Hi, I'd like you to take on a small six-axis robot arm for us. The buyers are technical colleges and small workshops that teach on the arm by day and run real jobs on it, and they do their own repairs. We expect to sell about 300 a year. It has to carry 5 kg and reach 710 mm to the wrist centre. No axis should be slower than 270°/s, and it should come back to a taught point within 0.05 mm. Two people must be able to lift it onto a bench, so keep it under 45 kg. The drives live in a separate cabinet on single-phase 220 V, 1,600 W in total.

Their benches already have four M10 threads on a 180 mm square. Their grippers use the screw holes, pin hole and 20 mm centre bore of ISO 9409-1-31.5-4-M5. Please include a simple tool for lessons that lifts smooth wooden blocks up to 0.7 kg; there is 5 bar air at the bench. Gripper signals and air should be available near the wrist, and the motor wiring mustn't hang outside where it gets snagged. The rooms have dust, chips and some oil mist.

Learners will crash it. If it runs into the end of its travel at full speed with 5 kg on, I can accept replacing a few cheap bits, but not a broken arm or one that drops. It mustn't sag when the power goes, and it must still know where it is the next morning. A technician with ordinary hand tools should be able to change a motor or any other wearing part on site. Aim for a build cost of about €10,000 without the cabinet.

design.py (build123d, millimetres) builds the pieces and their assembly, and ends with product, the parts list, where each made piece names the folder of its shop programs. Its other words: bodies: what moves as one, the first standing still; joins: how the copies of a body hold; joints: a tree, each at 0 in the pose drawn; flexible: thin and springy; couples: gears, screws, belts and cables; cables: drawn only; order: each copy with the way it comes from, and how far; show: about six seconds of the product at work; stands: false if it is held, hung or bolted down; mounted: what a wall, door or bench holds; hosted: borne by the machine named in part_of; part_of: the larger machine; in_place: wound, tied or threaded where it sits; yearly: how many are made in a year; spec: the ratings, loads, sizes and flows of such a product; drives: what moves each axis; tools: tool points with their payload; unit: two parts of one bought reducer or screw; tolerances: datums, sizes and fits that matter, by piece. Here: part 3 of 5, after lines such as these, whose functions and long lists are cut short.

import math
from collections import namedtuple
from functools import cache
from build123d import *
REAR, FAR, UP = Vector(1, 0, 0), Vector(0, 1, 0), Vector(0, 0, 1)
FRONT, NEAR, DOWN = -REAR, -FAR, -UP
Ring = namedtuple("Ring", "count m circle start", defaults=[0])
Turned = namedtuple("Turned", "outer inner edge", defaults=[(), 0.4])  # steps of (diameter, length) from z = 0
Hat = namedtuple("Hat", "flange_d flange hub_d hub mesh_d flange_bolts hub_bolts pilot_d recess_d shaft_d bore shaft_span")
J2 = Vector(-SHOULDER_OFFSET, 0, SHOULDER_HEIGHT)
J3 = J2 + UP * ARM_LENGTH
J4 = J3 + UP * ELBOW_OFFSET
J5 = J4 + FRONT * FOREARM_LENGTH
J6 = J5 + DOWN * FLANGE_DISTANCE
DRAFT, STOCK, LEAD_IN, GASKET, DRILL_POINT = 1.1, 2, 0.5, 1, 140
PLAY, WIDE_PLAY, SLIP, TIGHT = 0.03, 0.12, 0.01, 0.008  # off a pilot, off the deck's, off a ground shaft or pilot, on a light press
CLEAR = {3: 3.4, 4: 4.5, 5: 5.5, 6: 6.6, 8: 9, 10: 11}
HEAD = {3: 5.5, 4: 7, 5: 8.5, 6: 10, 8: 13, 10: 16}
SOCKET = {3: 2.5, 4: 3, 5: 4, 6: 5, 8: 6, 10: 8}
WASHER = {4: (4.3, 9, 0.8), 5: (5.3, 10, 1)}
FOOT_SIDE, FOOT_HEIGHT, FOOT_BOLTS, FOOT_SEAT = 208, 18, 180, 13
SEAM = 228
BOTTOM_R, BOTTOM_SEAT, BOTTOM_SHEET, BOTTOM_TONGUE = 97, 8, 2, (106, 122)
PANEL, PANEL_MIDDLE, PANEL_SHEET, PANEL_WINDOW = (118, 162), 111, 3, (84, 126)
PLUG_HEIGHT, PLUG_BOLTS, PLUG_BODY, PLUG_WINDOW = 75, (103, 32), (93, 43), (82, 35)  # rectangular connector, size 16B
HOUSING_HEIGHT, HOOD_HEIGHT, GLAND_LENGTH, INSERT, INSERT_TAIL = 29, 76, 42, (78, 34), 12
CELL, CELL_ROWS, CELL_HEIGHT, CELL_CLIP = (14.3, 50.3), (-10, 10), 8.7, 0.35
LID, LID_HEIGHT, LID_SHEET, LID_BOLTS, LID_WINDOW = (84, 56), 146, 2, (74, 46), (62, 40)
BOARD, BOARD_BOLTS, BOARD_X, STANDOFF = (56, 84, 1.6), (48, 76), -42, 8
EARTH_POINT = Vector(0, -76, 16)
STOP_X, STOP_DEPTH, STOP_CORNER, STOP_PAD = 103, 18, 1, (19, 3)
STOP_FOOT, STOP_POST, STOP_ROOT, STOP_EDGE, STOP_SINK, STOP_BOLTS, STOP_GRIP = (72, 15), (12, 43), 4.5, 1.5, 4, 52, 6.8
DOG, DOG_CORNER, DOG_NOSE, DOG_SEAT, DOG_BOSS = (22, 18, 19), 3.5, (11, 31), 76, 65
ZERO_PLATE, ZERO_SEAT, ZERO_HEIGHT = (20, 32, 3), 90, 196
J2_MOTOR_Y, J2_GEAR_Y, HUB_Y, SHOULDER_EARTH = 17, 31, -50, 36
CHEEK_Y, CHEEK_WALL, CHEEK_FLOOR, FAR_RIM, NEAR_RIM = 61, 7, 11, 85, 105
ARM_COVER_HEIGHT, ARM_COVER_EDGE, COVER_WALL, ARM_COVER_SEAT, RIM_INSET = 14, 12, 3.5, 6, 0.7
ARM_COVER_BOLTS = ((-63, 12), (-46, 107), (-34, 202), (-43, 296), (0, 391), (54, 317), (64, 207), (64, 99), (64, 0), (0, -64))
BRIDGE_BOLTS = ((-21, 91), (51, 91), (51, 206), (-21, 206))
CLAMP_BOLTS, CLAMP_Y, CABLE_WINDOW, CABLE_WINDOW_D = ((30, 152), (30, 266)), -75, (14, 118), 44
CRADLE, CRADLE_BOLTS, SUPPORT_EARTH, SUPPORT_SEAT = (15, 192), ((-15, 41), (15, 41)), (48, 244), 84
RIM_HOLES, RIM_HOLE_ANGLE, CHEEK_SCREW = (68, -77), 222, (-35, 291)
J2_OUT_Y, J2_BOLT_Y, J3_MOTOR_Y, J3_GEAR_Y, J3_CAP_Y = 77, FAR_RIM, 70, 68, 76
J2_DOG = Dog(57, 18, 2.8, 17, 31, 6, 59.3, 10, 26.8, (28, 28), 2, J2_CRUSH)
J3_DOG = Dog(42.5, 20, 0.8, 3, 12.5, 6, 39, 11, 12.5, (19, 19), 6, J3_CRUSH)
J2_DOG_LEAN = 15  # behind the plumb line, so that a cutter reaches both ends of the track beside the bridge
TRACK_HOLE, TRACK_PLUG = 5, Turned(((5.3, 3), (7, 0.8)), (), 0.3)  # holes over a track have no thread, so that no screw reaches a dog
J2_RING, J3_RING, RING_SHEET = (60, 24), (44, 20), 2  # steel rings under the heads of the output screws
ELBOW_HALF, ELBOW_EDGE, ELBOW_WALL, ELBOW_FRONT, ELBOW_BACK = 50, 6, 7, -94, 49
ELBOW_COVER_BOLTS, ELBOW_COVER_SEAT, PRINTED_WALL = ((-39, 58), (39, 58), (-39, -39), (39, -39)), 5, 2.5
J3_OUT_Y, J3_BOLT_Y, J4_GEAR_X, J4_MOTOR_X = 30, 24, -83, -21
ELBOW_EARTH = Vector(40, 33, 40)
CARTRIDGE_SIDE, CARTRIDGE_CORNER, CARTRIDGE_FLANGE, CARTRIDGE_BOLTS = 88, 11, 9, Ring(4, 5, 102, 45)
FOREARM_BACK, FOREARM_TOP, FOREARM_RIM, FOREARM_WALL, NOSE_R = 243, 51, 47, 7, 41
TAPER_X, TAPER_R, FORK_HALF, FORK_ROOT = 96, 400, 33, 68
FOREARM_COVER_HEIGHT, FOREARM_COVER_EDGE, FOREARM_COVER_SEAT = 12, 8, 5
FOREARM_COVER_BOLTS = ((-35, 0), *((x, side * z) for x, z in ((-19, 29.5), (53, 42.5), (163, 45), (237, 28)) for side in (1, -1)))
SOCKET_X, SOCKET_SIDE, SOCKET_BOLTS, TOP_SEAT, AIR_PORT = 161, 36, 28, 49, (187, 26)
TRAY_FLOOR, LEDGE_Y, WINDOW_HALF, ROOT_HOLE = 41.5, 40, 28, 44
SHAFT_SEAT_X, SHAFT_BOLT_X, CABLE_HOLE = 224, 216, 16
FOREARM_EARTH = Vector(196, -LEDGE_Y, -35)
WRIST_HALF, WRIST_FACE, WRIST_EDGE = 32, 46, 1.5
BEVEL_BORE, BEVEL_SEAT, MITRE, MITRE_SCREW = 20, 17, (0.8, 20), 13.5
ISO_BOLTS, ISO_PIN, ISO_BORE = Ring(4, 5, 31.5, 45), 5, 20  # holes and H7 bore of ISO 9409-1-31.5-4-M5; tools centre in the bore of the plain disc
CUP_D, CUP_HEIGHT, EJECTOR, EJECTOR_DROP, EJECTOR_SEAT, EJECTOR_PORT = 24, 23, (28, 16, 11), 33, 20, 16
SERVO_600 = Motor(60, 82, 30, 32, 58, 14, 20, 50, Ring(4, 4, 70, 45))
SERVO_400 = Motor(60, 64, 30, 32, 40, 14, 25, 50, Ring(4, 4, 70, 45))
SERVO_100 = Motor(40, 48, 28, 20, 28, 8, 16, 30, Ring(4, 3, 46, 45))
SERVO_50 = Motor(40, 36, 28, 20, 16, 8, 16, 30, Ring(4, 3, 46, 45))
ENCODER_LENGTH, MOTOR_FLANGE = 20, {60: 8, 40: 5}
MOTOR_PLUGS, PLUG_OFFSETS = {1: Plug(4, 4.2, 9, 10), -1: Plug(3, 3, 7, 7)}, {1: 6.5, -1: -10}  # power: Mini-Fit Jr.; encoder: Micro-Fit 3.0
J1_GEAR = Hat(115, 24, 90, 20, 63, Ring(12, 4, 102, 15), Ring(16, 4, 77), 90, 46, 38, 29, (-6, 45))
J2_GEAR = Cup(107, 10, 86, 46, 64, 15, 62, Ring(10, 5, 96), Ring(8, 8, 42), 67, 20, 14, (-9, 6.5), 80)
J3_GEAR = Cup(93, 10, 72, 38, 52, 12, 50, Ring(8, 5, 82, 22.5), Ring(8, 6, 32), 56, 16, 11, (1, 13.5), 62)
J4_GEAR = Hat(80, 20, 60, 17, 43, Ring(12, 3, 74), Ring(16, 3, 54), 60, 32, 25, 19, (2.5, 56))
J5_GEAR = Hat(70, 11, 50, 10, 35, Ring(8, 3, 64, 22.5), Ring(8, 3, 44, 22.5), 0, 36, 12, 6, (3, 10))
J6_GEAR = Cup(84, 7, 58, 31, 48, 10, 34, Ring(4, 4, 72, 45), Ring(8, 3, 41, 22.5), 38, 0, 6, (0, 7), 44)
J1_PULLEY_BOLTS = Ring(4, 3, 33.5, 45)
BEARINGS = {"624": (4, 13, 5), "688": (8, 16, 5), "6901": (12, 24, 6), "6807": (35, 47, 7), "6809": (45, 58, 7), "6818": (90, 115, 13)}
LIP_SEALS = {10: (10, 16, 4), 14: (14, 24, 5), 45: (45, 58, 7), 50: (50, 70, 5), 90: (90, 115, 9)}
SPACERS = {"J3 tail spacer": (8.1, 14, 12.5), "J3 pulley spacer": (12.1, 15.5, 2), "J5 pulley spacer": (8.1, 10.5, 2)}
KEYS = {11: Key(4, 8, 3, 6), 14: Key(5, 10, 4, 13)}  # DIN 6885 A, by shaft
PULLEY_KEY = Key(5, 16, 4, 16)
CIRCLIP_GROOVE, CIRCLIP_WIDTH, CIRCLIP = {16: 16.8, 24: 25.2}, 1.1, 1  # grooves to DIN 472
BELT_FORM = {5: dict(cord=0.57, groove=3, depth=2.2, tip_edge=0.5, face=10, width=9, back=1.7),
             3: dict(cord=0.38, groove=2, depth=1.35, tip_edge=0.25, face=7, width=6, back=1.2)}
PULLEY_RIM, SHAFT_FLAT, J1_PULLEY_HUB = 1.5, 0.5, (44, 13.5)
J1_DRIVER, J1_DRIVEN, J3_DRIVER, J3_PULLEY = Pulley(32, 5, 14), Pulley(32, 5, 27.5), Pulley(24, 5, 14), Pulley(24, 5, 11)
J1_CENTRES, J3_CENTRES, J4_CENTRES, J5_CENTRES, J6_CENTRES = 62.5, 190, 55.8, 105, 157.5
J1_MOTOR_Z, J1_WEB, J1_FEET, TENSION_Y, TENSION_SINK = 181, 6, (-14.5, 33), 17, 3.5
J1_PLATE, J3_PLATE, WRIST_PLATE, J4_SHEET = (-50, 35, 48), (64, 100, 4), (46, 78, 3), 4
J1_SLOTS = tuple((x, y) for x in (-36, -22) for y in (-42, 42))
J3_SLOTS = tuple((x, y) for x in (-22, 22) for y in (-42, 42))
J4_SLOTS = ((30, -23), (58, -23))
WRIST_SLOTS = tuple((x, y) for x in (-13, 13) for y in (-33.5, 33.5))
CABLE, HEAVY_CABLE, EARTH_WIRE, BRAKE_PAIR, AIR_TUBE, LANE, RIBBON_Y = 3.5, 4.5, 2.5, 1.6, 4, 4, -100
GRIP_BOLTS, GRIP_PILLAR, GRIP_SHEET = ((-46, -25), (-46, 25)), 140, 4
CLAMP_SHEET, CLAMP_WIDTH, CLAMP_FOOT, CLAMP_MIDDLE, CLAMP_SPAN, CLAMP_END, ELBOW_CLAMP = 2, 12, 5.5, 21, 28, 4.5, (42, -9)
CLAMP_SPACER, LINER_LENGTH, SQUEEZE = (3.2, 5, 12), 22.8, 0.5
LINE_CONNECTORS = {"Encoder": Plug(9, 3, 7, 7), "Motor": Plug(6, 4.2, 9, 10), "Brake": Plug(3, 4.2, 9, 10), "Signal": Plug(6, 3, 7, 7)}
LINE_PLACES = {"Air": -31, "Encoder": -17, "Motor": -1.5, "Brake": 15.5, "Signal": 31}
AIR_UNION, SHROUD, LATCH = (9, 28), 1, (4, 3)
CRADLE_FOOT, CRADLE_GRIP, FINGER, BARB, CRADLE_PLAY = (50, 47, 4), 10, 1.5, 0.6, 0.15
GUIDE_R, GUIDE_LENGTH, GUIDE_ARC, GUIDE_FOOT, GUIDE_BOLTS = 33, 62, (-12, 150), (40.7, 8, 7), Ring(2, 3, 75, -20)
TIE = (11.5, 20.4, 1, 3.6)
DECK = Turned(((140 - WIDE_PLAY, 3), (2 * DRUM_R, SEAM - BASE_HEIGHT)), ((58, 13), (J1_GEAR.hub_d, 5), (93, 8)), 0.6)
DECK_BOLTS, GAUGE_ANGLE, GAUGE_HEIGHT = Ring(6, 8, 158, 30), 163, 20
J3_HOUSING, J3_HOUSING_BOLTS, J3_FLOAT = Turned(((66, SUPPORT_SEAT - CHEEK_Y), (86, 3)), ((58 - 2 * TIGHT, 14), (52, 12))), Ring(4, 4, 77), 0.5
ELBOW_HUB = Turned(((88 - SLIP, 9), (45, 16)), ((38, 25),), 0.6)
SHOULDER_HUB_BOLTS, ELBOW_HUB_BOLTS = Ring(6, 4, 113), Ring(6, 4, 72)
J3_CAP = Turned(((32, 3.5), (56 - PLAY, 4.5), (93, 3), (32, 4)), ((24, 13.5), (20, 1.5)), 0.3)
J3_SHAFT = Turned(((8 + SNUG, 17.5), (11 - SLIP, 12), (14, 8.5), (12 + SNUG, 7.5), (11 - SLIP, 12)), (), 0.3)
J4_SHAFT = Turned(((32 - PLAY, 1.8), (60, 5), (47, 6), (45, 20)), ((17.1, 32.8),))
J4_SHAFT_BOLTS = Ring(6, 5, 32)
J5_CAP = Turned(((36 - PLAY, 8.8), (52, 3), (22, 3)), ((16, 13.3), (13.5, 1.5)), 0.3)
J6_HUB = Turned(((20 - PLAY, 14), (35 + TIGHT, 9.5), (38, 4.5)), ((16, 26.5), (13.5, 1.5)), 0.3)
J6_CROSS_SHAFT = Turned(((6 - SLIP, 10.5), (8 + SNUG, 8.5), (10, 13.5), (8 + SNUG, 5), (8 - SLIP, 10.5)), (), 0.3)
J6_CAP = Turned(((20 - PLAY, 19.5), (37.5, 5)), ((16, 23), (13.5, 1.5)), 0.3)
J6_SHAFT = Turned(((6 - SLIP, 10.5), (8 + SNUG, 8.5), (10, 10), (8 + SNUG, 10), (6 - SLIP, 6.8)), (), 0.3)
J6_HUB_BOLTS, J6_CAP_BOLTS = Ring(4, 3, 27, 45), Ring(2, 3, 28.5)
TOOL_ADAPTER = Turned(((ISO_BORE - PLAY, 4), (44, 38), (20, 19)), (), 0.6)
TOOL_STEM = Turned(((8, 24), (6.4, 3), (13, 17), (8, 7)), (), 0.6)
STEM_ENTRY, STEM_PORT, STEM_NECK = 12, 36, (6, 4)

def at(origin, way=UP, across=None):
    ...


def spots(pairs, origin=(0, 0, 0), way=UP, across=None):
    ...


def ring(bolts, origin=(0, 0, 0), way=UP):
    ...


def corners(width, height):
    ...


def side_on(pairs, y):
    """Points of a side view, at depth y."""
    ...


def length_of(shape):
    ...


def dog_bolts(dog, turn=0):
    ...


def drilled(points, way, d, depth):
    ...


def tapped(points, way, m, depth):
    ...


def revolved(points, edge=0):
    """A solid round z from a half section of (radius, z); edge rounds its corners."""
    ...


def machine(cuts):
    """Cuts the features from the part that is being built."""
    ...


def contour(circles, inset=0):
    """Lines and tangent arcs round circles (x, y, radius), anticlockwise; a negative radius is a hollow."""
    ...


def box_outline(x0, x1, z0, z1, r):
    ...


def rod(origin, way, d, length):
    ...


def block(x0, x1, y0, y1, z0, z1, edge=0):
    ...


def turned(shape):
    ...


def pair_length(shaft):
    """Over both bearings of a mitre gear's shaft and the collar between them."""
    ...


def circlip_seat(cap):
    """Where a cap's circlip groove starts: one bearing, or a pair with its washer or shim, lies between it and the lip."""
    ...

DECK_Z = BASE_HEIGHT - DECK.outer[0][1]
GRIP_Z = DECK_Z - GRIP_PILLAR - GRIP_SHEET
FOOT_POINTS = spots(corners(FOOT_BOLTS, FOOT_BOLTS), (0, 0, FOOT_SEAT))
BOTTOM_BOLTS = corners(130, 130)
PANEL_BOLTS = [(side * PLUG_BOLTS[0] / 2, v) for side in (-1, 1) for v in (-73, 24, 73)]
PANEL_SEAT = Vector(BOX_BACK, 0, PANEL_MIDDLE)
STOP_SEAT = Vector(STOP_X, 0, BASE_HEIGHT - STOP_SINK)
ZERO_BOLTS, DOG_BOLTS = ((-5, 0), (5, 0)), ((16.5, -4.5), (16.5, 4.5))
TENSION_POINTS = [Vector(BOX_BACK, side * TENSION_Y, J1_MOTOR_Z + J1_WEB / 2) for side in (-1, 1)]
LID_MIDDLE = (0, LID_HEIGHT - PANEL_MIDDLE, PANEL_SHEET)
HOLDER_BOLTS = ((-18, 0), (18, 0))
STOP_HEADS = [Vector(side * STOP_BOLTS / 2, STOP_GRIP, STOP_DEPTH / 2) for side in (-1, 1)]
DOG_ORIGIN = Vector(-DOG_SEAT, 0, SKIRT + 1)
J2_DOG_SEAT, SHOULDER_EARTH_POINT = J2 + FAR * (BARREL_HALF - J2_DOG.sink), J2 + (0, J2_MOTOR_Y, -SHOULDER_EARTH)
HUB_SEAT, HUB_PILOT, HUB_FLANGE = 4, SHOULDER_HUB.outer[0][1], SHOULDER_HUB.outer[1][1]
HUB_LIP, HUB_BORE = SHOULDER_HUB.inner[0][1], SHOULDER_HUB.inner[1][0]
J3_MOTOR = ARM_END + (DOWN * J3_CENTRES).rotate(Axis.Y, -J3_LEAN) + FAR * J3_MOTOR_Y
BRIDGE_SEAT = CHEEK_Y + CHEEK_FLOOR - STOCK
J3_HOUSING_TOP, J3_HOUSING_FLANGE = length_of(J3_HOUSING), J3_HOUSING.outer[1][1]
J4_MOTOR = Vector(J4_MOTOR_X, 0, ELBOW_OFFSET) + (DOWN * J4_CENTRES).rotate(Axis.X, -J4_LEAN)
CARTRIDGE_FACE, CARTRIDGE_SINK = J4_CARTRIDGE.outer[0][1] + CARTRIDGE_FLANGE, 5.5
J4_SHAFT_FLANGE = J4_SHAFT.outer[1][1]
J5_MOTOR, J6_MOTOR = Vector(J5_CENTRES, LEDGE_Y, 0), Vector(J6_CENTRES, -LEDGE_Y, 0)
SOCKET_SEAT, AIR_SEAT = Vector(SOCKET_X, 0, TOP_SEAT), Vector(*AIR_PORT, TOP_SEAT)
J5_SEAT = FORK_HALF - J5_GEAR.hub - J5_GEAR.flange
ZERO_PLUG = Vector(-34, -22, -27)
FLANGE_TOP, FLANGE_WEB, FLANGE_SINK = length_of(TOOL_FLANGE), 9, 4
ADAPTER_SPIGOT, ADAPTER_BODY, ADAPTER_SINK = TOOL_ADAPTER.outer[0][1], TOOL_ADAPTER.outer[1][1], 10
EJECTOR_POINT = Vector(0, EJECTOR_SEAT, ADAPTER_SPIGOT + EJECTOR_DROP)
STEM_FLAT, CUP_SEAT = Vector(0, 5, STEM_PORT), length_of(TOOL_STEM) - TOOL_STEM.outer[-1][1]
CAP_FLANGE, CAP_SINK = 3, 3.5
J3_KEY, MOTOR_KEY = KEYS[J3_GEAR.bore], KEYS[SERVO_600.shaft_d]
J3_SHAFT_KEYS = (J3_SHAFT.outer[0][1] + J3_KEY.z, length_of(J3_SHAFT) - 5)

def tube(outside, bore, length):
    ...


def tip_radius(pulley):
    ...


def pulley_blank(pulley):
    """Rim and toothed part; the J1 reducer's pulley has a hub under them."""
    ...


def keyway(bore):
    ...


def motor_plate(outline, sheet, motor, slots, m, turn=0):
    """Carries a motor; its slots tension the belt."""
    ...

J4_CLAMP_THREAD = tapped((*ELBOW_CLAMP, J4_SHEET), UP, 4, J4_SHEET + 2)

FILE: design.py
def make_j4_motor_plate():
    outline = ((-18, -18, 3), (24, -26, 4), (62, -26, 4), (62, -19, 4), (*ELBOW_CLAMP, 5), (31, 4, -10), (18, 18, 3), (-18, 18, 3))
    with BuildPart() as plate:
        add(motor_plate(outline, J4_SHEET, SERVO_100, J4_SLOTS, 5))
        machine([J4_CLAMP_THREAD])
    return plate.part


def make_wrist_motor_plate():
    width, length, sheet = WRIST_PLATE
    return motor_plate(box_outline(-width / 2, width / 2, -length / 2, length / 2, 5), sheet, SERVO_50, WRIST_SLOTS, 4)


# ================================================================ harness clamps and the connectors' holder
# Two screws draw a clamp's bar down on its spacers. The two rows of lines then lie on each other, and each liner (50 Shore A) is pressed in by
# SQUEEZE: about 30 N on each line, which holds it with 15 N where it is wiped dry.
CLAMP_HOLES = ((-CLAMP_SPAN / 2, 0), (CLAMP_SPAN / 2, 0))
CLAMP_FACE, CLAMP_TOP = Vector(-CLAMP_FOOT - CLAMP_SHEET, 0, CLAMP_MIDDLE), CLAMP_MIDDLE + CLAMP_SPAN / 2 + CLAMP_END
CLAMP_CUTS = [drilled((0, 0, CLAMP_SHEET), UP, CLEAR[4], CLAMP_SHEET + 0.5), tapped(spots(CLAMP_HOLES, CLAMP_FACE, FRONT, UP), FRONT, 3, CLAMP_SHEET + 1.5)]


def make_harness_clamp():
    with BuildPart() as bracket:
        with BuildSketch(Plane.XZ) as section:
            Polygon((CLAMP_FOOT, 0), (CLAMP_FOOT, CLAMP_SHEET), (-CLAMP_FOOT, CLAMP_SHEET), (-CLAMP_FOOT, CLAMP_TOP),
                    (CLAMP_FACE.X, CLAMP_TOP), (CLAMP_FACE.X, 0), align=None)
            fillet(section.vertices().sort_by_distance((-CLAMP_FOOT, CLAMP_SHEET))[0], CLAMP_SHEET)
            fillet(section.vertices().sort_by_distance((CLAMP_FACE.X, 0))[0], 2 * CLAMP_SHEET)
        extrude(amount=CLAMP_WIDTH / 2, both=True)
        machine(CLAMP_CUTS)
    return bracket.part


def make_clamp_bar():
    with BuildPart() as bar:
        with BuildSketch():
            RectangleRounded(CLAMP_SPAN + 2 * CLAMP_END, CLAMP_WIDTH, 2)
            with Locations(*CLAMP_HOLES):
                Circle(CLEAR[3] / 2, mode=Mode.SUBTRACT)
        extrude(amount=CLAMP_SHEET)
    return bar.part


def make_clamp_liner():
    """A groove for each line; the outer two take the air tube and the heavy cable, and the narrow ones the earth wire."""
    half = CLAMP_SPACER[2] / 2
    grooves = (((-1, 0, 1), CABLE, CABLE - SQUEEZE), ((-2, 2), AIR_TUBE, (CABLE + AIR_TUBE) / 2 - 0.4), ((-0.5, 0.5), EARTH_WIRE - 0.3, half - 1))
    with BuildPart() as liner:
        with BuildSketch(Plane.XZ):
            Rectangle(LINER_LENGTH, half - 0.3, align=(Align.CENTER, Align.MIN))
            with Locations((0, half)):
                Rectangle(4 * LANE, LANE, mode=Mode.SUBTRACT)
            for lanes, width, depth in grooves:
                with Locations(*((lane * LANE, half) for lane in lanes)):
                    SlotOverall(2 * depth, width, rotation=90, mode=Mode.SUBTRACT)
        extrude(amount=CLAMP_WIDTH / 2, both=True)
    return liner.part


def plug_face(plug):
    """Width and thickness of a plug's body."""
    return plug.columns * plug.pitch + 1.2, 2 * plug.pitch + 1.2


def coupling_size(line):
    """Width, thickness and length of a mated pair, or of the air union."""
    if line == "Air":
        return AIR_UNION[0], *AIR_UNION
    plug = LINE_CONNECTORS[line]
    return *(size + 2 * SHROUD for size in plug_face(plug)), plug.nose + 2.5 * plug.body


def coupling_spot(line):
    """The middle of a coupling's lower end, in the holder."""
    return Vector(LINE_PLACES[line], 0, CLAMP_MIDDLE + {"Air": 2, "Signal": 1}.get(line, 0) * LANE)


def make_coupling_holder():
    """Two barbed fingers hold each coupling on a rest; it lifts out to be unlatched."""
    width, length, foot = CRADLE_FOOT
    reach = {line: coupling_size(line)[1] / 2 + CRADLE_PLAY for line in LINE_PLACES}
    left, right = LINE_PLACES["Air"] - reach["Air"] - FINGER, LINE_PLACES["Signal"] + reach["Signal"] + FINGER
    with BuildPart() as holder:
        with BuildSketch():
            Rectangle(width, length, align=(Align.CENTER, Align.MIN))
            with Locations(*CRADLE_BOLTS):
                Circle(CLEAR[4] / 2, mode=Mode.SUBTRACT)
        extrude(amount=foot)
        with BuildSketch(Plane.XZ):
            Polygon((left, foot), (right, foot), (right, foot + 3), (left, foot + 3), align=None)
            for line, gap in reach.items():
                (x, _, z), high = coupling_spot(line), coupling_size(line)[0] / 2
                top = z + (high / 2 if line == "Air" else high) + CRADLE_PLAY
                finger = ((gap, foot), (gap + FINGER, foot), (gap + FINGER, top + 2.5), (gap, top + 2.5), (gap - BARB, top + 0.9), (gap - BARB, top + 0.4), (gap, top))
                for side in (-1, 1):
                    Polygon(*[(x + side * u, v) for u, v in finger][::side], align=None)
                with Locations((x, foot)):
                    Rectangle(4, z - foot, align=(Align.CENTER, Align.MIN))
                with Locations((x, z - high)):
                    Rectangle(2 * gap, high, align=(Align.CENTER, Align.MIN), mode=Mode.SUBTRACT)
        extrude(amount=-CRADLE_GRIP)
    return holder.part


# ================================================================ bought servo motors: flange at z = 0, shaft up
def motor_section(motor):
    with BuildSketch() as section:
        Rectangle(motor.side, motor.side)
        Rectangle(motor.side - 0.5, motor.side - 0.5, rotation=45, mode=Mode.INTERSECT)
    return section.sketch


def rotor_top(motor):
    return (motor.rotor_length - motor.stator) / 2


def motor_socket(motor, side):
    """The mouth of the power (1) or encoder (-1) socket."""
    return Vector(motor.side / 2 - 13, PLUG_OFFSETS[side], -motor.stator - motor.brake - 6)


@cache
def make_stator(motor):
    with BuildPart() as stator:
        with BuildSketch():
            RectangleRounded(motor.side, motor.side, motor.side / 12)
            with Locations(*ring(motor.bolts)):
                Circle(CLEAR[motor.bolts.m] / 2, mode=Mode.SUBTRACT)
        extrude(amount=-MOTOR_FLANGE[motor.side])
        extrude(motor_section(motor), amount=-motor.stator)
        add(rod((0, 0, 0), UP, motor.pilot_d - PLAY, 2.5))
        chamfer(stator.edges().sort_by(Axis.Z)[-1], 0.3)
        add(rod((0, 0, rotor_top(motor) + 2), DOWN, motor.rotor_d + 1, motor.rotor_length + 4), mode=Mode.SUBTRACT)
        Cylinder(motor.shaft_d / 2 + 0.02, 200, mode=Mode.SUBTRACT)
    return stator.part


@cache
def make_rotor(motor):
    with BuildPart() as rotor:
        add(rod((0, 0, motor.shaft_length), DOWN, motor.shaft_d - SLIP, motor.shaft_length + motor.stator + motor.brake - 1))
        chamfer(rotor.edges().sort_by(Axis.Z)[-1], 0.4)
        add(rod((0, 0, rotor_top(motor)), DOWN, motor.rotor_d, motor.rotor_length))
        add(rod((0, 0, -motor.stator - 5), DOWN, 0.7 * motor.side, 2.5))  # brake disc
        if key := {SERVO_400: PULLEY_KEY, SERVO_600: MOTOR_KEY}.get(motor):
            add(rod((0, 0, 2.6), UP, motor.shaft_d + 4, 2.4))
            add(Pos(key.floor, 0, key.z) * make_key(key), mode=Mode.SUBTRACT)
            add(rod((0, 0, motor.shaft_length), DOWN, 5, 11), mode=Mode.SUBTRACT)
        else:
            add(block(motor.shaft_d / 2 - SHAFT_FLAT, 10, -10, 10, 4, 40), mode=Mode.SUBTRACT)
    return rotor.part


@cache
def make_brake(motor):
    with BuildPart() as brake:
        extrude(Pos(0, 0, -motor.stator) * motor_section(motor), amount=-motor.brake)
        add(rod((0, 0, -motor.stator - 4.8), DOWN, 0.7 * motor.side + 2, 2.9), mode=Mode.SUBTRACT)
        Cylinder(motor.shaft_d / 2 + 0.5, 300, mode=Mode.SUBTRACT)
    return brake.part


def plug_silos(plug, grip=0):
    """Each contact stands in a sleeve of its own, and the first has a key."""
    half = plug.pitch / 2 - 0.35 + grip
    middles = [(plug.pitch * (k - (plug.columns - 1) / 2), row * plug.pitch / 2) for k in range(plug.columns) for row in (-1, 1)]
    y, z = middles[0]
    return [block(-plug.nose, 0, y - 0.6, y + 0.6, z - half - 0.9, z), *(block(-plug.nose, 0, y - half, y + half, z - half, z + half) for y, z in middles)]


@cache
def make_encoder(motor):
    with BuildPart() as encoder:
        add(rod((0, 0, -motor.stator - motor.brake), DOWN, min(motor.side - 2, 50), ENCODER_LENGTH))
        chamfer(encoder.edges().sort_by(Axis.Z)[0], 2)
        add(block(motor_socket(motor, 1).X, 40, -40, 40, -200, 0), mode=Mode.SUBTRACT)
        add([Pos(motor_socket(motor, side)) * silo for side, plug in MOTOR_PLUGS.items() for silo in plug_silos(plug)], mode=Mode.SUBTRACT)
    return encoder.part


@cache
def make_motor_plug(plug):
    width, height = plug_face(plug)
    with BuildPart() as housing:
        Box(plug.body, width, height, align=(Align.MIN, Align.CENTER, Align.CENTER))
        add(plug_silos(plug, grip=0.015))
        add(block(0, plug.body - 1, -LATCH[0] / 2, LATCH[0] / 2, -height / 2 - LATCH[1], 0))  # latch
    return housing.part


# ================================================================ bought strain-wave units
RUN, CUP_WALL, UNIT_PILOT = 0.04, 0.6, 3


def roller_track(gear):
    """Radius, height and half diagonal of a unit's crossed rollers."""
    if isinstance(gear, Hat):
        return gear.hub_d / 2, gear.hub + (gear.flange - 3.5) / 2, 2.5
    return gear.out_d / 2, gear.length - (gear.out + UNIT_PILOT) / 2, min(3.5, (gear.body_d - gear.out_d) / 7)


def make_rollers(gear, room=0):
    r, z, k = roller_track(gear)
    return revolved([(r - k - room, z), (r, z - k - room), (r + k + room, z), (r, z + k + room)])


def make_hat_spline(gear):
    """The circular spline with the output bearing's inner ring; its face lies at z = 0."""
    mesh, top, mouth = gear.mesh_d / 2 + RUN, gear.hub + gear.flange - 3.5, gear.recess_d / 2
    end = [(mouth, 0), (mouth, 2)] + ([(gear.shaft_d / 2 + RUN, 2), (gear.shaft_d / 2 + RUN, 6), (mesh, 6)] if gear.pilot_d else [(mesh, 2)])
    with BuildPart() as spline:
        add(revolved([*end, (mesh, gear.hub), (mesh + 1.5, gear.hub), (mesh + 1.5, top), (gear.hub_d / 2 - PLAY / 2, top),
                      (gear.hub_d / 2 - PLAY / 2, LEAD_IN), (gear.hub_d / 2 - LEAD_IN, 0)]))
        add(make_rollers(gear, RUN), mode=Mode.SUBTRACT)
        add([rod(p, UP, gear.hub_bolts.m, 9) for p in ring(gear.hub_bolts)], mode=Mode.SUBTRACT)
    return spline.part


def make_hat_flexspline(gear):
    """The flexible hat with the output bearing's outer ring."""
    mesh, top, inner = gear.mesh_d / 2, gear.hub + gear.flange, gear.shaft_d / 2 + RUN
    lip = 6.5 if gear.pilot_d else 2.5
    back = [(gear.pilot_d / 2 - PLAY / 2, top), (gear.pilot_d / 2 - PLAY / 2, top + UNIT_PILOT), (inner, top + UNIT_PILOT)] if gear.pilot_d else [(inner, top)]
    with BuildPart() as hat:
        add(revolved([(gear.hub_d / 2 + RUN, gear.hub), (gear.flange_d / 2 - PLAY / 2, gear.hub), (gear.flange_d / 2 - PLAY / 2, top), *back, (inner, top - 3),
                      (mesh - CUP_WALL, top - 3), (mesh - CUP_WALL, lip), (mesh, lip), (mesh, top - 3), (gear.hub_d / 2 + RUN, top - 3)]))
        add(make_rollers(gear), mode=Mode.SUBTRACT)
        add([rod(p, UP, CLEAR[gear.flange_bolts.m], top) for p in ring(gear.flange_bolts)], mode=Mode.SUBTRACT)
        if gear == J5_GEAR:
            _, seat, width = BEARINGS["624"]
            add(rod((0, 0, top), DOWN, seat + 5, width + 1))
            add(rod((0, 0, top), DOWN, seat, width + 1), mode=Mode.SUBTRACT)
    return hat.part


def make_hat_generator(gear):
    start, end = gear.shaft_span
    with BuildPart() as generator:
        add(rod((0, 0, start), UP, gear.shaft_d - SLIP, end - start))
        add(rod((0, 0, gear.hub), DOWN, gear.mesh_d - 2 * (CUP_WALL + RUN), round(gear.mesh_d / 6)))
        Cylinder(gear.bore / 2, 200, mode=Mode.SUBTRACT)
        if gear == J1_GEAR:
            add([rod(p, UP, J1_PULLEY_BOLTS.m, 10) for p in ring(J1_PULLEY_BOLTS, (0, 0, start))], mode=Mode.SUBTRACT)
        elif gear == J4_GEAR:
            add(block(gear.shaft_d / 2 - SHAFT_FLAT, 20, -10, 10, end - 10, end), mode=Mode.SUBTRACT)
        else:
            add(block(gear.bore / 2 - SHAFT_FLAT + 0.02, gear.bore / 2 + 1, -2.5, 2.5, start, end))
    return generator.part


def make_cup_spline(gear):
    """The circular spline with the output bearing's outer ring; its input face lies at z = 0."""
    mesh, body, pilot, top = gear.mesh_d / 2 + RUN, gear.body_d / 2, gear.pilot_d / 2 - PLAY / 2, gear.length - UNIT_PILOT
    back, seat = gear.length - gear.out, gear.o_ring / 2
    hole = gear.flange_bolts.m if gear == J3_GEAR else CLEAR[gear.flange_bolts.m]
    with BuildPart() as spline:
        add(revolved([(mesh, -UNIT_PILOT), (pilot, -UNIT_PILOT), (pilot, 0), (seat - 0.3, 0), (seat - 0.3, 1.2), (seat + 1.8, 1.2), (seat + 1.8, 0),
                      (gear.flange_d / 2, 0), (gear.flange_d / 2, gear.flange), (body, gear.flange), (body, top - 0.5), (body - 0.5, top),
                      (gear.out_d / 2 + RUN, top), (gear.out_d / 2 + RUN, back + 0.5), (body - 4, back + 0.5), (body - 4, gear.flange), (mesh, gear.flange)]))
        add(make_rollers(gear), mode=Mode.SUBTRACT)
        add([rod(p, UP, hole, gear.flange) for p in ring(gear.flange_bolts)], mode=Mode.SUBTRACT)
        if gear == J6_GEAR:
            Box(2 * WRIST_HALF - 1, 2 * WRIST_HALF - 1, 200, mode=Mode.INTERSECT)
    return spline.part


def make_cup_flexspline(gear):
    """The flexible cup with the output flange."""
    mesh, back, out = gear.mesh_d / 2, gear.length - gear.out, gear.out_d / 2 - PLAY / 2
    with BuildPart() as cup:
        add(revolved([(gear.centre_d / 2, back - 1), (mesh - CUP_WALL, back - 1), (mesh - CUP_WALL, 0), (mesh, 0), (mesh, back), (out, back),
                      (out, gear.length), (gear.centre_d / 2, gear.length)]))
        add(make_rollers(gear, RUN), mode=Mode.SUBTRACT)
        add([rod(p, DOWN, gear.out_bolts.m, gear.out - 2) for p in ring(gear.out_bolts, (0, 0, gear.length))], mode=Mode.SUBTRACT)
    return cup.part


def make_cup_generator(gear):
    start, end = gear.hub_span
    with BuildPart() as generator:
        add(rod((0, 0, 1), UP, gear.mesh_d - 2 * (CUP_WALL + RUN), gear.flange - 1))
        add(rod((0, 0, start), UP, 2 * gear.bore, end - start))
        add(rod((0, 0, end), UP, 2 * gear.bore - 4, 20), mode=Mode.SUBTRACT)
        Cylinder(gear.bore / 2, 200, mode=Mode.SUBTRACT)
        if gear.bore in KEYS:
            add(keyway(gear.bore), mode=Mode.SUBTRACT)
        else:
            add(block(gear.bore / 2 - SHAFT_FLAT + 0.02, gear.bore / 2 + 1, -2.5, 2.5, start, end))
    return generator.part


# ================================================================ other bought parts
@cache
def make_screw(m, length):
    """ISO 4762"""
    r = HEAD[m] / 2
    with BuildPart() as screw:
        add(revolved([(0, -length), (0.38 * m, -length), (m / 2, 0.12 * m - length), (m / 2, 0), (r, 0), (r, 0.9 * m), (r - 0.08 * m, m), (0, m)]))
        with BuildSketch(Plane.XY.offset(m)):
            RegularPolygon(SOCKET[m] / 2, 6, major_radius=False)
        extrude(amount=-0.55 * m, mode=Mode.SUBTRACT)
    return screw.part


@cache
def make_set_screw(m, length):
    """ISO 4026"""
    with BuildPart() as screw:
        add(revolved([(0, -length), (0.38 * m, -length), (m / 2, 0.12 * m - length), (m / 2, 0), (0, 0)]))
        with BuildSketch():
            RegularPolygon(m / 4, 6, major_radius=False)
        extrude(amount=-0.39 * length, mode=Mode.SUBTRACT)
    return screw.part


@cache
def make_washer(bore, outside, thickness):
    return tube(outside, bore, thickness)


def make_tail_spacer():
    """Its nose bears on the inner ring alone."""
    bore, outside, length = SPACERS["J3 tail spacer"]
    with BuildPart() as spacer:
        add(tube(outside, bore, length))
        chamfer(spacer.edges().group_by(Axis.Z)[-1].sort_by(SortBy.LENGTH)[-1], 1.8)
    return spacer.part


def make_nut(m, flats, height):
    with BuildPart() as nut:
        with BuildSketch():
            RegularPolygon(flats / 2, 6, major_radius=False)
            Circle(m / 2, mode=Mode.SUBTRACT)
        extrude(amount=height)
    return nut.part


def make_dowel(d, length):
    return turned(Turned(((d, length),), (), 0.1 * d))


def make_key(key):
    with BuildPart() as bar:
        with BuildSketch(Plane.YZ):
            SlotOverall(key.length, key.width, rotation=90)
        extrude(amount=key.width)
    return bar.part


@cache
def make_inner_ring(name):
    bore, outside, width = BEARINGS[name]
    return tube(bore + 0.325 * (outside - bore), bore, width)


@cache
def make_outer_ring(name):
    bore, outside, width = BEARINGS[name]
    return turned(Turned(((outside, width),), ((bore + 0.325 * (outside - bore) + 0.1, width),), 0.3))


@cache
def make_circlip(bore):
    with BuildPart() as clip:
        add(tube(CIRCLIP_GROOVE[bore], bore - 2.6, CIRCLIP))
        add(block(0, bore, -2, 2, 0, CIRCLIP), mode=Mode.SUBTRACT)
    return clip.part


@cache
def make_lip_seal(shaft, outside, width):
    r, big = shaft / 2, outside / 2
    return revolved([(r + 0.5, 0), (big, 0), (big, width), (big - 1.5, width), (big - 1.5, 1.5), (r + 2, 1.5), (r + 1.6, width - 0.5),
                     (r + 0.6, width - 0.5), (r - 0.15, width - 1.5), (r + 0.5, 1.5)])


def make_o_ring(bore):
    with BuildPart() as seal:
        Torus(bore / 2 + 0.75, 0.75)
    return seal.part


def make_belt(driven, driver, centres):
    """The belt's back, on the tips of both pulleys' teeth"""
    form = BELT_FORM[driven.pitch]
    wheels = ((0, 0, tip_radius(driven) + 0.03), (centres, 0, tip_radius(driver) + 0.03))
    with BuildPart() as belt:
        with BuildSketch():
            add(contour(wheels, -form["back"]))
            add(contour(wheels), mode=Mode.SUBTRACT)
        extrude(amount=form["width"])
    return belt.part


@cache
def make_mitre_gear():
    """The pitch cone's apex is the origin."""
    module, teeth = MITRE
    r = module * teeth / 2
    flank = [(-1.5 * module, 0.95 * module), (-0.6 * module, 0.86 * module), (0, 0.72 * module), (module, 0.26 * module)]
    outline = Wire.make_polygon([(u, v) for u, v in flank] + [(u, -v) for u, v in flank[::-1]])
    heel = Plane((r, 0, r), x_dir=(1, 0, -1), z_dir=(1, 0, 1)) * outline
    tooth = Solid.make_loft([heel, Wire.make_polygon([0.68 * Vector(edge @ 0) for edge in heel.order_edges()])], ruled=True)
    root = 1.25 * module / math.sqrt(2)
    with BuildPart() as gear:
        add(revolved([(3, 7), (3.9, 7), (0.68 * (r - root), 0.68 * (r + root)), (r - root, r + root), (6, 2 * r - 6), (6, BEVEL_SEAT), (3, BEVEL_SEAT)]))
        with PolarLocations(0, teeth, start_angle=90 / teeth):
            add(tooth)
        add(rod((0, 0, MITRE_SCREW), REAR, 3, 7), mode=Mode.SUBTRACT)
    return gear.part


def make_pillar(m, length, stud):
    with BuildPart() as pillar:
        with BuildSketch():
            RegularPolygon((m + 3) / 2, 6, major_radius=False)
        extrude(amount=length)
        add(rod((0, 0, 0), DOWN, m, stud))
        add(rod((0, 0, length), DOWN, m, 2 * m), mode=Mode.SUBTRACT)
    return pillar.part


def make_line_connector(line):
    """A mated pair along y: the shrouded half, the plug, and its latch."""
    plug, (width, thick, length) = LINE_CONNECTORS[line], coupling_size(line)
    with BuildPart() as pair:
        add(block(-thick / 2, thick / 2, 0, length - plug.body, -width / 2, width / 2))
        add(block(SHROUD - thick / 2, thick / 2 - SHROUD, 0, length, SHROUD - width / 2, width / 2 - SHROUD))
        add(block(-thick / 2 - LATCH[1], 0, length - plug.body - 5, length - 1, -LATCH[0] / 2, LATCH[0] / 2))
    return pair.part


def make_cable_tie():
    across, along, band, width = TIE
    with BuildPart() as tie:
        Box(across + 2 * band, width, along + 2 * band)
        with Locations((across / 2 + 2, 0, 0)):
            Box(4, width + 2, 5)
        Box(across, width + 2, along, mode=Mode.SUBTRACT)
    return tie.part

def make_grip_bush(d, columns, rows):
    """Its opening is drawn free, smaller than the lines packed close."""
    with BuildPart() as bush:
        add(revolved([(0, 2), (d / 2 + 1.5, 2), (d / 2 + 1.5, 0), (d / 2 + 0.3, 0), (d / 2 + 0.3, -7), (d / 2 - 0.5, -8), (0, -8)]))
        with BuildSketch():
            RectangleRounded((columns - 1) * LANE + CABLE - 3 * SQUEEZE, (rows - 1) * LANE + CABLE - 3 * SQUEEZE, CABLE / 2)
            SlotCenterToCenter(rows * LANE + EARTH_WIRE, EARTH_WIRE - SQUEEZE, rotation=90)
        extrude(amount=8, both=True, mode=Mode.SUBTRACT)
    return bush.part


@cache
def make_earth_terminal():
    with BuildPart() as terminal:
        add([rod((0, 0, 0), UP, 8, 1), block(0, 16, -2, 2, 0, 1), block(8, 16, -2, 2, 0, 4)])
        Cylinder(WASHER[4][0] / 2, 4, mode=Mode.SUBTRACT)
    return terminal.part


def make_root_plug():
    r = ROOT_HOLE / 2
    return revolved([(0, 2), (r + 2, 2), (r + 3, 0), (r + 0.1, 0), (r + 0.1, -FOREARM_WALL), (r + 1.5, -FOREARM_WALL),
                     (r - 1, -FOREARM_WALL - 3), (r - 2, -FOREARM_WALL - 3), (r - 2, 0), (0, 0)])


def make_track_plug():
    """Its head lies on the casting."""
    return Pos(0, 0, -TRACK_PLUG.outer[0][1]) * turned(TRACK_PLUG)


def lever_pins():
    return rod((-PLUG_BODY[0] / 2 - 3, 0, HOUSING_HEIGHT - 6), REAR, 6, PLUG_BODY[0] + 6)


def make_connector_housing():
    with BuildPart() as housing:
        with BuildSketch():
            RectangleRounded(PLUG_BOLTS[0] + 12, PLUG_BODY[1], 4)
            with Locations(*corners(*PLUG_BOLTS)):
                Circle(CLEAR[4] / 2, mode=Mode.SUBTRACT)
        extrude(amount=4)
        with BuildSketch():
            RectangleRounded(*PLUG_BODY, 4)
        extrude(amount=HOUSING_HEIGHT)
        add(lever_pins())
        Box(*INSERT, 100, mode=Mode.SUBTRACT)
    return housing.part


def make_connector_insert():
    with BuildPart() as insert:
        with BuildSketch(Plane.XY.offset(-INSERT_TAIL)):
            Rectangle(*INSERT)
        extrude(amount=INSERT_TAIL + HOUSING_HEIGHT + 20)
    return insert.part


def make_connector_hood():
    with BuildPart() as hood:
        with BuildSketch(Plane.XY.offset(HOUSING_HEIGHT)):
            RectangleRounded(*PLUG_BODY, 4)
        extrude(amount=HOOD_HEIGHT)
        fillet(hood.edges().group_by(Axis.Z)[-1], 3.5)
        with BuildSketch(Plane.XY.offset(HOUSING_HEIGHT)):
            Rectangle(*INSERT)
        extrude(amount=HOOD_HEIGHT - 5, mode=Mode.SUBTRACT)
    return hood.part


def make_connector_lever():
    width, height = PLUG_BODY
    with BuildPart() as lever:
        add(block(-width / 2 - 1.4, width / 2 + 1.4, 2 - height / 2, height / 2 + 4, HOUSING_HEIGHT - 12, HOUSING_HEIGHT + 10, edge=1))
        add([block(-width / 2, width / 2, -height, height / 2 + 1, 0, 100), lever_pins()], mode=Mode.SUBTRACT)
    return lever.part


def make_connector_gland():
    top = HOUSING_HEIGHT + HOOD_HEIGHT
    with BuildPart() as gland:
        add(revolved([(0, top), (15, top), (15, top + GLAND_LENGTH - 6), (11, top + GLAND_LENGTH), (0, top + GLAND_LENGTH)]))
        for z, height in ((top, 6), (top + 14, 12)):
            with BuildSketch(Plane.XY.offset(z)):
                RegularPolygon(17, 6, major_radius=False)
            extrude(amount=height)
    return gland.part


def make_cell_holder():
    """Its back lies on the lid, so that the cells are open to the hand once the lid is off."""
    with BuildPart() as holder:
        add(block(-28, 28, -19, 19, 0, 13))
        for y in CELL_ROWS:
            add(rod((-CELL[1] / 2, y, CELL_HEIGHT), REAR, CELL[0], CELL[1]), mode=Mode.SUBTRACT)
            add(block(-CELL[1] / 2, CELL[1] / 2, y - CELL[0] / 2 + CELL_CLIP, y + CELL[0] / 2 - CELL_CLIP, CELL_HEIGHT, 20), mode=Mode.SUBTRACT)
        add([rod(p, UP, 3, 7.5) for p in spots(HOLDER_BOLTS)], mode=Mode.SUBTRACT)
    return holder.part


def make_cell():
    d, length = CELL
    return turned(Turned(((d, length - 1.2), (5.1, 1.2))))


def make_tool_socket():
    with BuildPart() as socket:
        with BuildSketch():
            RectangleRounded(SOCKET_SIDE, SOCKET_SIDE, 4.5)
            with Locations(*corners(SOCKET_BOLTS, SOCKET_BOLTS)):
                Circle(CLEAR[3] / 2, mode=Mode.SUBTRACT)
        extrude(amount=2)
        add(revolved([(0, -8), (10.5, -8), (10.5, 4), (8, 4), (8, 0), (0, 0)]))
    return socket.part


def make_air_fitting():
    with BuildPart() as fitting:
        add(revolved([(1.2, -9), (1.6, -9), (1.6, -5), (3, -5), (3, 0), (4.5, 0), (4.5, 11), (3, 11), (3, 12.5), (5, 12.5), (5, 14), (1.2, 14)]))
        add(make_nut(8, 10, 6))
    return fitting.part


def make_air_elbow():
    with BuildPart() as elbow:
        add(revolved([(0, -3), (2.5, -3), (2.5, 0), (4, 0), (4, 18), (0, 18)]))
        add(rod((-4.5, 0, 14), REAR, 9, 14))
        add([rod((0, 0, -3), UP, 2.5, 18), rod((-1.5, 0, 14), REAR, 3, 12)], mode=Mode.SUBTRACT)
    return elbow.part


def make_ejector():
    length, height, depth = EJECTOR
    with BuildPart() as ejector:
        add(block(-6, length - 6, -height / 2, height / 2, 0, depth, edge=1))
        add(rod((EJECTOR_PORT, -height / 2 - 4, depth / 2), FAR, 8, height + 8))
        add(rod((length - 6, 0, depth / 2), REAR, 7, 6))  # silencer
        add([rod((0, 0, 0), UP, CLEAR[4], depth), rod((EJECTOR_PORT, -20, depth / 2), FAR, 2.5, 40)], mode=Mode.SUBTRACT)
    return ejector.part


def make_suction_cup():
    r, barb, neck = CUP_D / 2, TOOL_STEM.outer[-1], STEM_NECK[0] / 2 - 0.1
    return revolved([(neck, 0), (8.5, 0), (9.5, 8), (8, 10.5), (10.5, 14), (8.5, 17.5), (r, CUP_HEIGHT), (r - 1, CUP_HEIGHT),
                     (7, 17.5), (9, 14), (6.5, 10.5), (1.5, 9), (1.5, barb[1]), (barb[0] / 2, barb[1]),
                     (barb[0] / 2, STEM_NECK[1]), (neck, STEM_NECK[1])])


# ================================================================ where the units sit
J1_UNIT = at((0, 0, DECK_Z + DECK.inner[0][1]))
J2_UNIT = at(J2 + FAR * J2_GEAR_Y, FAR)
J3_UNIT = at(J3 + FAR * J3_GEAR_Y, NEAR)
J4_UNIT = at(J4 + REAR * J4_GEAR_X, REAR)
J5_UNIT = at(J5 + FAR * FORK_HALF, NEAR)
J6_UNIT = at(J5 + DOWN * WRIST_FACE, DOWN)
MOTORS = {
    1: (SERVO_400, at((J1_CENTRES, 0, J1_MOTOR_Z), UP, FAR)),
    2: (SERVO_600, at(J2 + FAR * J2_MOTOR_Y, FAR, FRONT)),
    3: (SERVO_400, at(J2 + J3_MOTOR, FAR, DOWN)),
    4: (SERVO_100, at(J3 + J4_MOTOR, FRONT, UP)),
    5: (SERVO_50, at(J5 + J5_MOTOR, FAR, UP)),
    6: (SERVO_50, at(J5 + J6_MOTOR, NEAR, REAR)),
}
MOTOR = {axis: place for axis, (_, place) in MOTORS.items()}
PLATE = {1: at((J1_CENTRES, 0, J1_MOTOR_Z)), 3: at(J2 + J3_MOTOR, FAR), 4: MOTOR[4], 5: at(J5 + J5_MOTOR, FAR), 6: MOTOR[6]}
OVER = Rot(180, 0, 0)
SIDEWAYS = Rot(0, 90, 0)
J3_CAP_AT, J3_SHAFT_AT = at(J3 + FAR * J3_GEAR_Y, FAR), at(J3 + FAR * (J3_GEAR_Y - 13 - J3_SHAFT.outer[0][1]), FAR)
J5_CAP_AT, J5_SHAFT_AT = at(J5 + FAR * (LEDGE_Y - J5_CAP.outer[0][1]), FAR), at(J5 + FAR * (J5_SEAT + 1), FAR)
J6_HUB_AT, CROSS_SHAFT_AT = at(J5 + NEAR * (BEVEL_SEAT + 1), NEAR), at(J5 + NEAR * (BEVEL_SEAT - 10), NEAR)
J6_CAP_AT, J6_SHAFT_AT = at(J5 + DOWN * (BEVEL_SEAT + 1), DOWN), at(J5 + DOWN * (BEVEL_SEAT - 10), DOWN)
SHOULDER_HUB_AT, ELBOW_HUB_AT = at(J2 + FAR * (HUB_Y + HUB_PILOT), NEAR), at(J3 + FAR * HUB_Y, NEAR)
J2_DOG_AT, J3_DOG_AT = at(J2_DOG_SEAT, FAR) * Rot(0, 0, -J2_DOG_LEAN), ELBOW_HUB_AT * Pos(0, 0, ELBOW_HUB.outer[0][1] - J3_DOG.sink)
J2_BUFFER_AT, J3_BUFFER_AT = (place * at((0, 0, dog.height + dog.web), DOWN, FRONT) for place, dog in ((J2_DOG_AT, J2_DOG), (J3_DOG_AT, J3_DOG)))
GUIDE_AT, J3_HOUSING_AT = SHOULDER_HUB_AT * Pos(0, 0, HUB_LIP), at(J3 + NEAR * CHEEK_Y, NEAR)
CARTRIDGE_AT = at(J4 + REAR * (ELBOW_FRONT + CARTRIDGE_FACE), FRONT)
J4_SHAFT_AT = at(J4 + REAR * (J4_GEAR_X + J4_SHAFT.outer[0][1]), FRONT)
FLANGE_AT, ADAPTER_AT = at(J6 + UP * FLANGE_TOP, DOWN), at(J6 + UP * ADAPTER_SPIGOT, DOWN)
STEM_AT = ADAPTER_AT * Pos(0, 0, length_of(TOOL_ADAPTER) - STEM_ENTRY)
EJECTOR_AT, AIR_ELBOW_AT = ADAPTER_AT * at(EJECTOR_POINT, FAR), STEM_AT * at(STEM_FLAT, FAR, DOWN)
PANEL_AT = at(PANEL_SEAT + REAR * GASKET, REAR)
PLUG_AT, LID_AT = PANEL_AT * Pos(0, PLUG_HEIGHT - PANEL_MIDDLE, PANEL_SHEET), PANEL_AT * Pos(LID_MIDDLE) * Pos(0, 0, GASKET)
BOTTOM_AT = Pos(0, 0, BOTTOM_SEAT - GASKET - BOTTOM_SHEET)
BOARD_AT = BOTTOM_AT * Pos(BOARD_X, 0, STANDOFF)
DOG_AT, ZERO_AT = at(DOG_ORIGIN, FRONT, UP), at((-ZERO_SEAT, 0, ZERO_HEIGHT), FRONT, NEAR)
STOP_AT, STOP_TOP = at(STOP_SEAT + REAR * STOP_DEPTH / 2, FRONT, NEAR), STOP_SEAT + UP * (STOP_POST[1] + STOP_PAD[1])
CLAMPS_AT = [*(at(J2 + p, NEAR) for p in side_on(CLAMP_BOLTS, CLAMP_Y)), at((PLATE[4] * Pos(*ELBOW_CLAMP)).position, REAR)]
JAWS_AT = [place * at(CLAMP_FACE, FRONT, UP) for place in CLAMPS_AT]
BARS_AT = [place * Pos(0, 0, CLAMP_SPACER[2]) for place in JAWS_AT]
COUPLING_HOLDER_AT = at(J2 + side_on([CRADLE], CLAMP_Y)[0], NEAR)
COUPLINGS_AT = {line: COUPLING_HOLDER_AT * Pos(coupling_spot(line)) for line in LINE_PLACES}
MITRES_AT = [at(J5, NEAR), at(J5, DOWN)]
J3_KEYS_AT = [J3_SHAFT_AT * Pos(J3_KEY.floor, 0, z) for z in J3_SHAFT_KEYS]
GRIP_AT = Pos(0, 0, GRIP_Z)
# Each link's earth screw, and the ways in which its arriving and its leaving terminal point.
EARTHS = [(at(EARTH_POINT, DOWN, FAR), (17, -17)), (at(SHOULDER_EARTH_POINT, NEAR), (0, 180)),
          (at(J2 + side_on([SUPPORT_EARTH], -SUPPORT_SEAT)[0], NEAR), (-75, 185)), (at(J3 + ELBOW_EARTH, REAR, NEAR), (-17, 17)),
          (at(J5 + FOREARM_EARTH, NEAR, UP), (0,))]
TERMINALS_AT = [place * Pos(0, 0, k) * Rot(0, 0, angle) for place, angles in EARTHS for k, angle in enumerate(angles)]

# Each driven pulley has its rim toward the reducer, each motor's pulley the other way round.
DRIVEN_AT = {1: J1_UNIT * OVER * Pos(0, 0, 3), 3: J3_CAP_AT * Pos(0, 0, length_of(J3_CAP) + 0.5), 4: J4_UNIT * Pos(0, 0, J4_GEAR.shaft_span[1] - 9.5),
             5: J5_CAP_AT * Pos(0, 0, length_of(J5_CAP) + 0.5), 6: J6_HUB_AT * Pos(0, 0, length_of(J6_HUB) + 0.3)}
DRIVER_AT = {1: MOTOR[1] * Pos(0, 0, 5), 3: MOTOR[3] * Pos(0, 0, 26) * OVER, 4: MOTOR[4] * Pos(0, 0, 5.8),
             5: MOTOR[5] * Pos(0, 0, 16) * OVER, 6: MOTOR[6] * Pos(0, 0, 16) * OVER}


def belt_at(axis, hub=0):
    """The belt's edge lies 0.2 from the driven pulley's rim, and it runs toward the motor."""
    plane = Plane(DRIVEN_AT[axis] * Pos(0, 0, hub + PULLEY_RIM + 0.2))
    motor = plane.to_local_coords(MOTOR[axis].position)
    return plane.location * Rot(0, 0, math.degrees(math.atan2(motor.Y, motor.X)))


def under_lip(place, cap, length):
    return place * Pos(0, 0, cap.inner[0][1] - length)


MITRE_CAPS = [(J6_HUB_AT, J6_HUB, pair_length(J6_CROSS_SHAFT)), (J6_CAP_AT, J6_CAP, pair_length(J6_SHAFT))]
WRIST_BEARINGS_AT = [under_lip(J5_CAP_AT, J5_CAP, BEARINGS["688"][2]),
                     *(under_lip(place, cap, length) for place, cap, pair in MITRE_CAPS for length in (pair, BEARINGS["688"][2]))]
WRIST_CIRCLIPS_AT = [place * Pos(0, 0, circlip_seat(cap)) for place, cap, *_ in ((J5_CAP_AT, J5_CAP), *MITRE_CAPS)]
WRIST_SEALS_AT = [J5_CAP_AT * Pos(0, 0, LIP_SEALS[10][2] + 0.5) * OVER, WRIST_BEARINGS_AT[2] * Pos(0, 0, -1) * OVER]
J3_BEARING_AT = under_lip(J3_CAP_AT, J3_CAP, BEARINGS["6901"][2])
J3_TAIL_AT = J3_UNIT * Pos(0, 0, J3_GEAR.hub_span[1] + SPACERS["J3 tail spacer"][2])
J2_IDLER_AT = at(J2 + NEAR * (CHEEK_Y + LIP_SEALS[90][2]), NEAR)
J3_IDLER_AT = at(J3 + NEAR * (CHEEK_Y + LIP_SEALS[45][2]), NEAR)
J4_BEARING_AT = CARTRIDGE_AT * Pos(0, 0, CARTRIDGE_FACE)
J5_IDLER_AT = at(J5 + NEAR * TRAY_FLOOR, FAR)


# ================================================================ screws: thread, length and where the heads bear
def on(place, pattern, z):
    return [place * Pos(p) for p in (ring(pattern, (0, 0, z)) if isinstance(pattern, Ring) else spots(pattern, (0, 0, z)))]


def on_side(origin, pairs, y):
    return [at(origin + p, FAR if y > 0 else NEAR) for p in side_on(pairs, y)]


WASHERS_M5 = on(PLATE[1] * OVER, J1_SLOTS, 0) + on(PLATE[3], J3_SLOTS, J3_PLATE[2]) + [p * OVER for p in on(PLATE[4], J4_SLOTS, 0)]
WASHERS_M4 = on(PLATE[5], WRIST_SLOTS, WRIST_PLATE[2]) + on(PLATE[6], WRIST_SLOTS, WRIST_PLATE[2])
SCREWS = {
    "Foot bolt": (10, FOOT_SEAT, [Pos(p) for p in FOOT_POINTS]),
    "Deck screw": (8, 25, on(Pos(0, 0, SEAM), DECK_BOLTS, -9)),
    "Bottom screw": (4, 10, on(BOTTOM_AT * OVER, BOTTOM_BOLTS, 0)),
    "Earth screw": (4, 8, [place * Pos(0, 0, len(angles)) for place, angles in EARTHS]),
    "Harness plate screw": (5, 12, on(GRIP_AT * OVER, GRIP_BOLTS, 0)),
    "Board screw": (3, 6, on(BOARD_AT, corners(*BOARD_BOLTS), BOARD[2])),
    "Panel screw": (4, 12, on(PANEL_AT, PANEL_BOLTS, PANEL_SHEET)),
    "Connector screw": (4, 16, on(PLUG_AT, corners(*PLUG_BOLTS), 4)),
    "Lid screw": (3, 6, on(LID_AT, corners(*LID_BOLTS), LID_SHEET)),
    "Holder screw": (3, 8, on(LID_AT, HOLDER_BOLTS, LID_SHEET)),
    "Stop block screw": (8, 20, [STOP_AT * at(p, FAR) for p in STOP_HEADS]),
    "Stop pad screw": (4, 10, [Pos(STOP_TOP + UP * WASHER[4][2])]),
    "Zero plate screw": (3, 8, on(ZERO_AT, ZERO_BOLTS, ZERO_PLATE[2])),
    "Dog screw": (5, 30, on(DOG_AT, DOG_BOLTS, DOG[2])),
    "J1 spline screw": (4, 16, on(J1_UNIT * OVER, J1_GEAR.hub_bolts, DECK.inner[0][1] - 4.5)),
    "J1 output screw": (4, 35, on(J1_UNIT * OVER, J1_GEAR.flange_bolts, -J1_GEAR.hub)),
    "J1 pulley screw": (3, 30, on(DRIVEN_AT[1], J1_PULLEY_BOLTS, length_of(pulley_blank(J1_DRIVEN)))),
    "Large motor screw": (4, 14, [p for axis in (1, 3) for p in on(MOTOR[axis] * OVER, SERVO_400.bolts, MOTOR_FLANGE[60])]),
    "J2 motor screw": (4, 14, on(MOTOR[2] * OVER, SERVO_600.bolts, MOTOR_FLANGE[60])),
    "Small motor screw": (3, 8, [p for axis in (4, 5, 6) for p in on(MOTOR[axis] * OVER, SERVO_50.bolts, MOTOR_FLANGE[40])]),
    "J1 plate screw": (5, 30, [p * Pos(0, 0, WASHER[5][2]) for p in WASHERS_M5[:4]]),
    "Belt tension screw": (3, 16, [at(p + FRONT * TENSION_SINK, REAR) for p in TENSION_POINTS]),
    "Plate screw": (5, 12, [p * Pos(0, 0, WASHER[5][2]) for p in WASHERS_M5[4:]]),
    "Wrist plate screw": (4, 10, [p * Pos(0, 0, WASHER[4][2]) for p in WASHERS_M4]),
    "J2 spline screw": (5, 20, on(J2_UNIT, J2_GEAR.flange_bolts, J2_GEAR.flange)),
    "J2 output screw": (8, 20, on(at(J2, FAR), J2_GEAR.out_bolts, J2_BOLT_Y + RING_SHEET)),
    "J2 end screw with thread lock": (5, 12, [J2_UNIT * Pos(0, 0, J2_GEAR.hub_span[1] + 2)]),
    "Hub screw": (4, 12, on(SHOULDER_HUB_AT, SHOULDER_HUB_BOLTS, HUB_PILOT + HUB_SEAT) + on(ELBOW_HUB_AT, ELBOW_HUB_BOLTS, HUB_SEAT)),
    "Guide screw": (3, 12, on(GUIDE_AT, GUIDE_BOLTS, GUIDE_FOOT[1])),
    "Stop screw": (J2_DOG.m, 40, on(J2_DOG_AT, dog_bolts(J2_DOG), J2_DOG.grip)),
    "J3 dog screw": (J3_DOG.m, 18, on(J3_DOG_AT, dog_bolts(J3_DOG), J3_DOG.grip)),
    "Support screw": (8, 25, on_side(J2, BRIDGE_BOLTS, -BRIDGE_SEAT)),
    "Idle housing screw": (4, 10, on(J3_HOUSING_AT, J3_HOUSING_BOLTS, J3_HOUSING_TOP)),
    "Cheek screw": (5, 8, [at(J2 + p, NEAR) for p in side_on([CHEEK_SCREW], CHEEK_Y)]),
    "Clamp screw": (4, 8, [p * Pos(0, 0, CLAMP_SHEET) for p in CLAMPS_AT]),
    "Clamp bar screw": (3, 16, [p for bar in BARS_AT for p in on(bar, CLAMP_HOLES, CLAMP_SHEET)]),
    "Coupling holder screw": (4, 10, on(COUPLING_HOLDER_AT, CRADLE_BOLTS, CRADLE_FOOT[2])),
    "Arm cover screw": (4, 16, [p for rim, side in ((FAR_RIM, 1), (NEAR_RIM, -1))
                                for p in on_side(J2, ARM_COVER_BOLTS, side * (rim + GASKET + ARM_COVER_SEAT))]),
    "J3 spline screw": (5, 20, on(at(J3, FAR), J3_GEAR.flange_bolts, J3_CAP_Y + CAP_FLANGE)),
    "J3 output screw": (6, 16, on(at(J3, NEAR), J3_GEAR.out_bolts, RING_SHEET - J3_BOLT_Y)),
    "J3 end screw with thread lock": (3, 8, [J3_TAIL_AT * Pos(0, 0, BEARINGS["688"][2] + 2)]),
    "Elbow cover screw": (3, 12, on(at(J3, REAR), ELBOW_COVER_BOLTS, ELBOW_BACK + GASKET + ELBOW_COVER_SEAT)),
    "Cartridge screw with thread lock": (5, 12, on(CARTRIDGE_AT, CARTRIDGE_BOLTS, CARTRIDGE_FACE - CARTRIDGE_SINK)),
    "J4 flange screw": (3, 25, on(J4_UNIT, J4_GEAR.flange_bolts, J4_GEAR.hub + J4_GEAR.flange)),
    "J4 output screw": (3, 12, on(J4_UNIT * OVER, J4_GEAR.hub_bolts, J4_SHAFT_FLANGE)),
    "Forearm screw": (5, 16, on(at(J5, FRONT), J4_SHAFT_BOLTS, WASHER[5][2] - SHAFT_BOLT_X)),

    "Socket screw": (3, 6, on(Pos(J5 + SOCKET_SEAT), corners(SOCKET_BOLTS, SOCKET_BOLTS), 2)),
    "Forearm cover screw": (3, 12, [p for side in (1, -1)
                                    for p in on_side(J5, FOREARM_COVER_BOLTS, side * (FOREARM_RIM + GASKET + FOREARM_COVER_SEAT))]),
    "J5 spline screw": (3, 16, on(at(J5, FAR), J5_GEAR.hub_bolts, LEDGE_Y + CAP_FLANGE)),
    "J5 output screw": (3, 16, on(J5_UNIT * OVER, J5_GEAR.flange_bolts, -J5_GEAR.hub)),
    "Wrist hub screw": (3, 16, on(J6_HUB_AT, J6_HUB_BOLTS, length_of(J6_HUB) - CAP_SINK)),
    "J6 cap screw": (3, 6, on(J6_CAP_AT, J6_CAP_BOLTS, length_of(J6_CAP) - CAP_SINK)),
    "J6 end screw with thread lock": (3, 8, [J6_UNIT * Pos(0, 0, J6_GEAR.hub_span[1] + 2)]),
    "J6 spline screw": (4, 16, on(J6_UNIT, J6_GEAR.flange_bolts, J6_GEAR.flange)),
    "J6 output screw": (3, 12, on(FLANGE_AT, J6_GEAR.out_bolts, FLANGE_TOP - FLANGE_SINK)),
    "Zero hole screw": (5, 8, [at(J5 + ZERO_PLUG, FRONT)]),
    "Tool screw": (5, 35, on(ADAPTER_AT, ISO_BOLTS, ADAPTER_SPIGOT + ADAPTER_BODY - ADAPTER_SINK)),
    "Ejector screw": (4, 20, [EJECTOR_AT * Pos(0, 0, EJECTOR[2])]),
}


def pulley_screw(place, pulley, length, tip=None):
    """The set screw's tip bears on the shaft's flat, or on its key."""
    tip = tip or pulley.bore / 2 - SHAFT_FLAT
    return place * Pos(tip + length, 0, PULLEY_RIM + BELT_FORM[pulley.pitch]["face"] / 2) * SIDEWAYS


SMALL_PULLEYS_AT = [DRIVER_AT[4], DRIVER_AT[5], DRIVER_AT[6], DRIVEN_AT[5], DRIVEN_AT[6]]
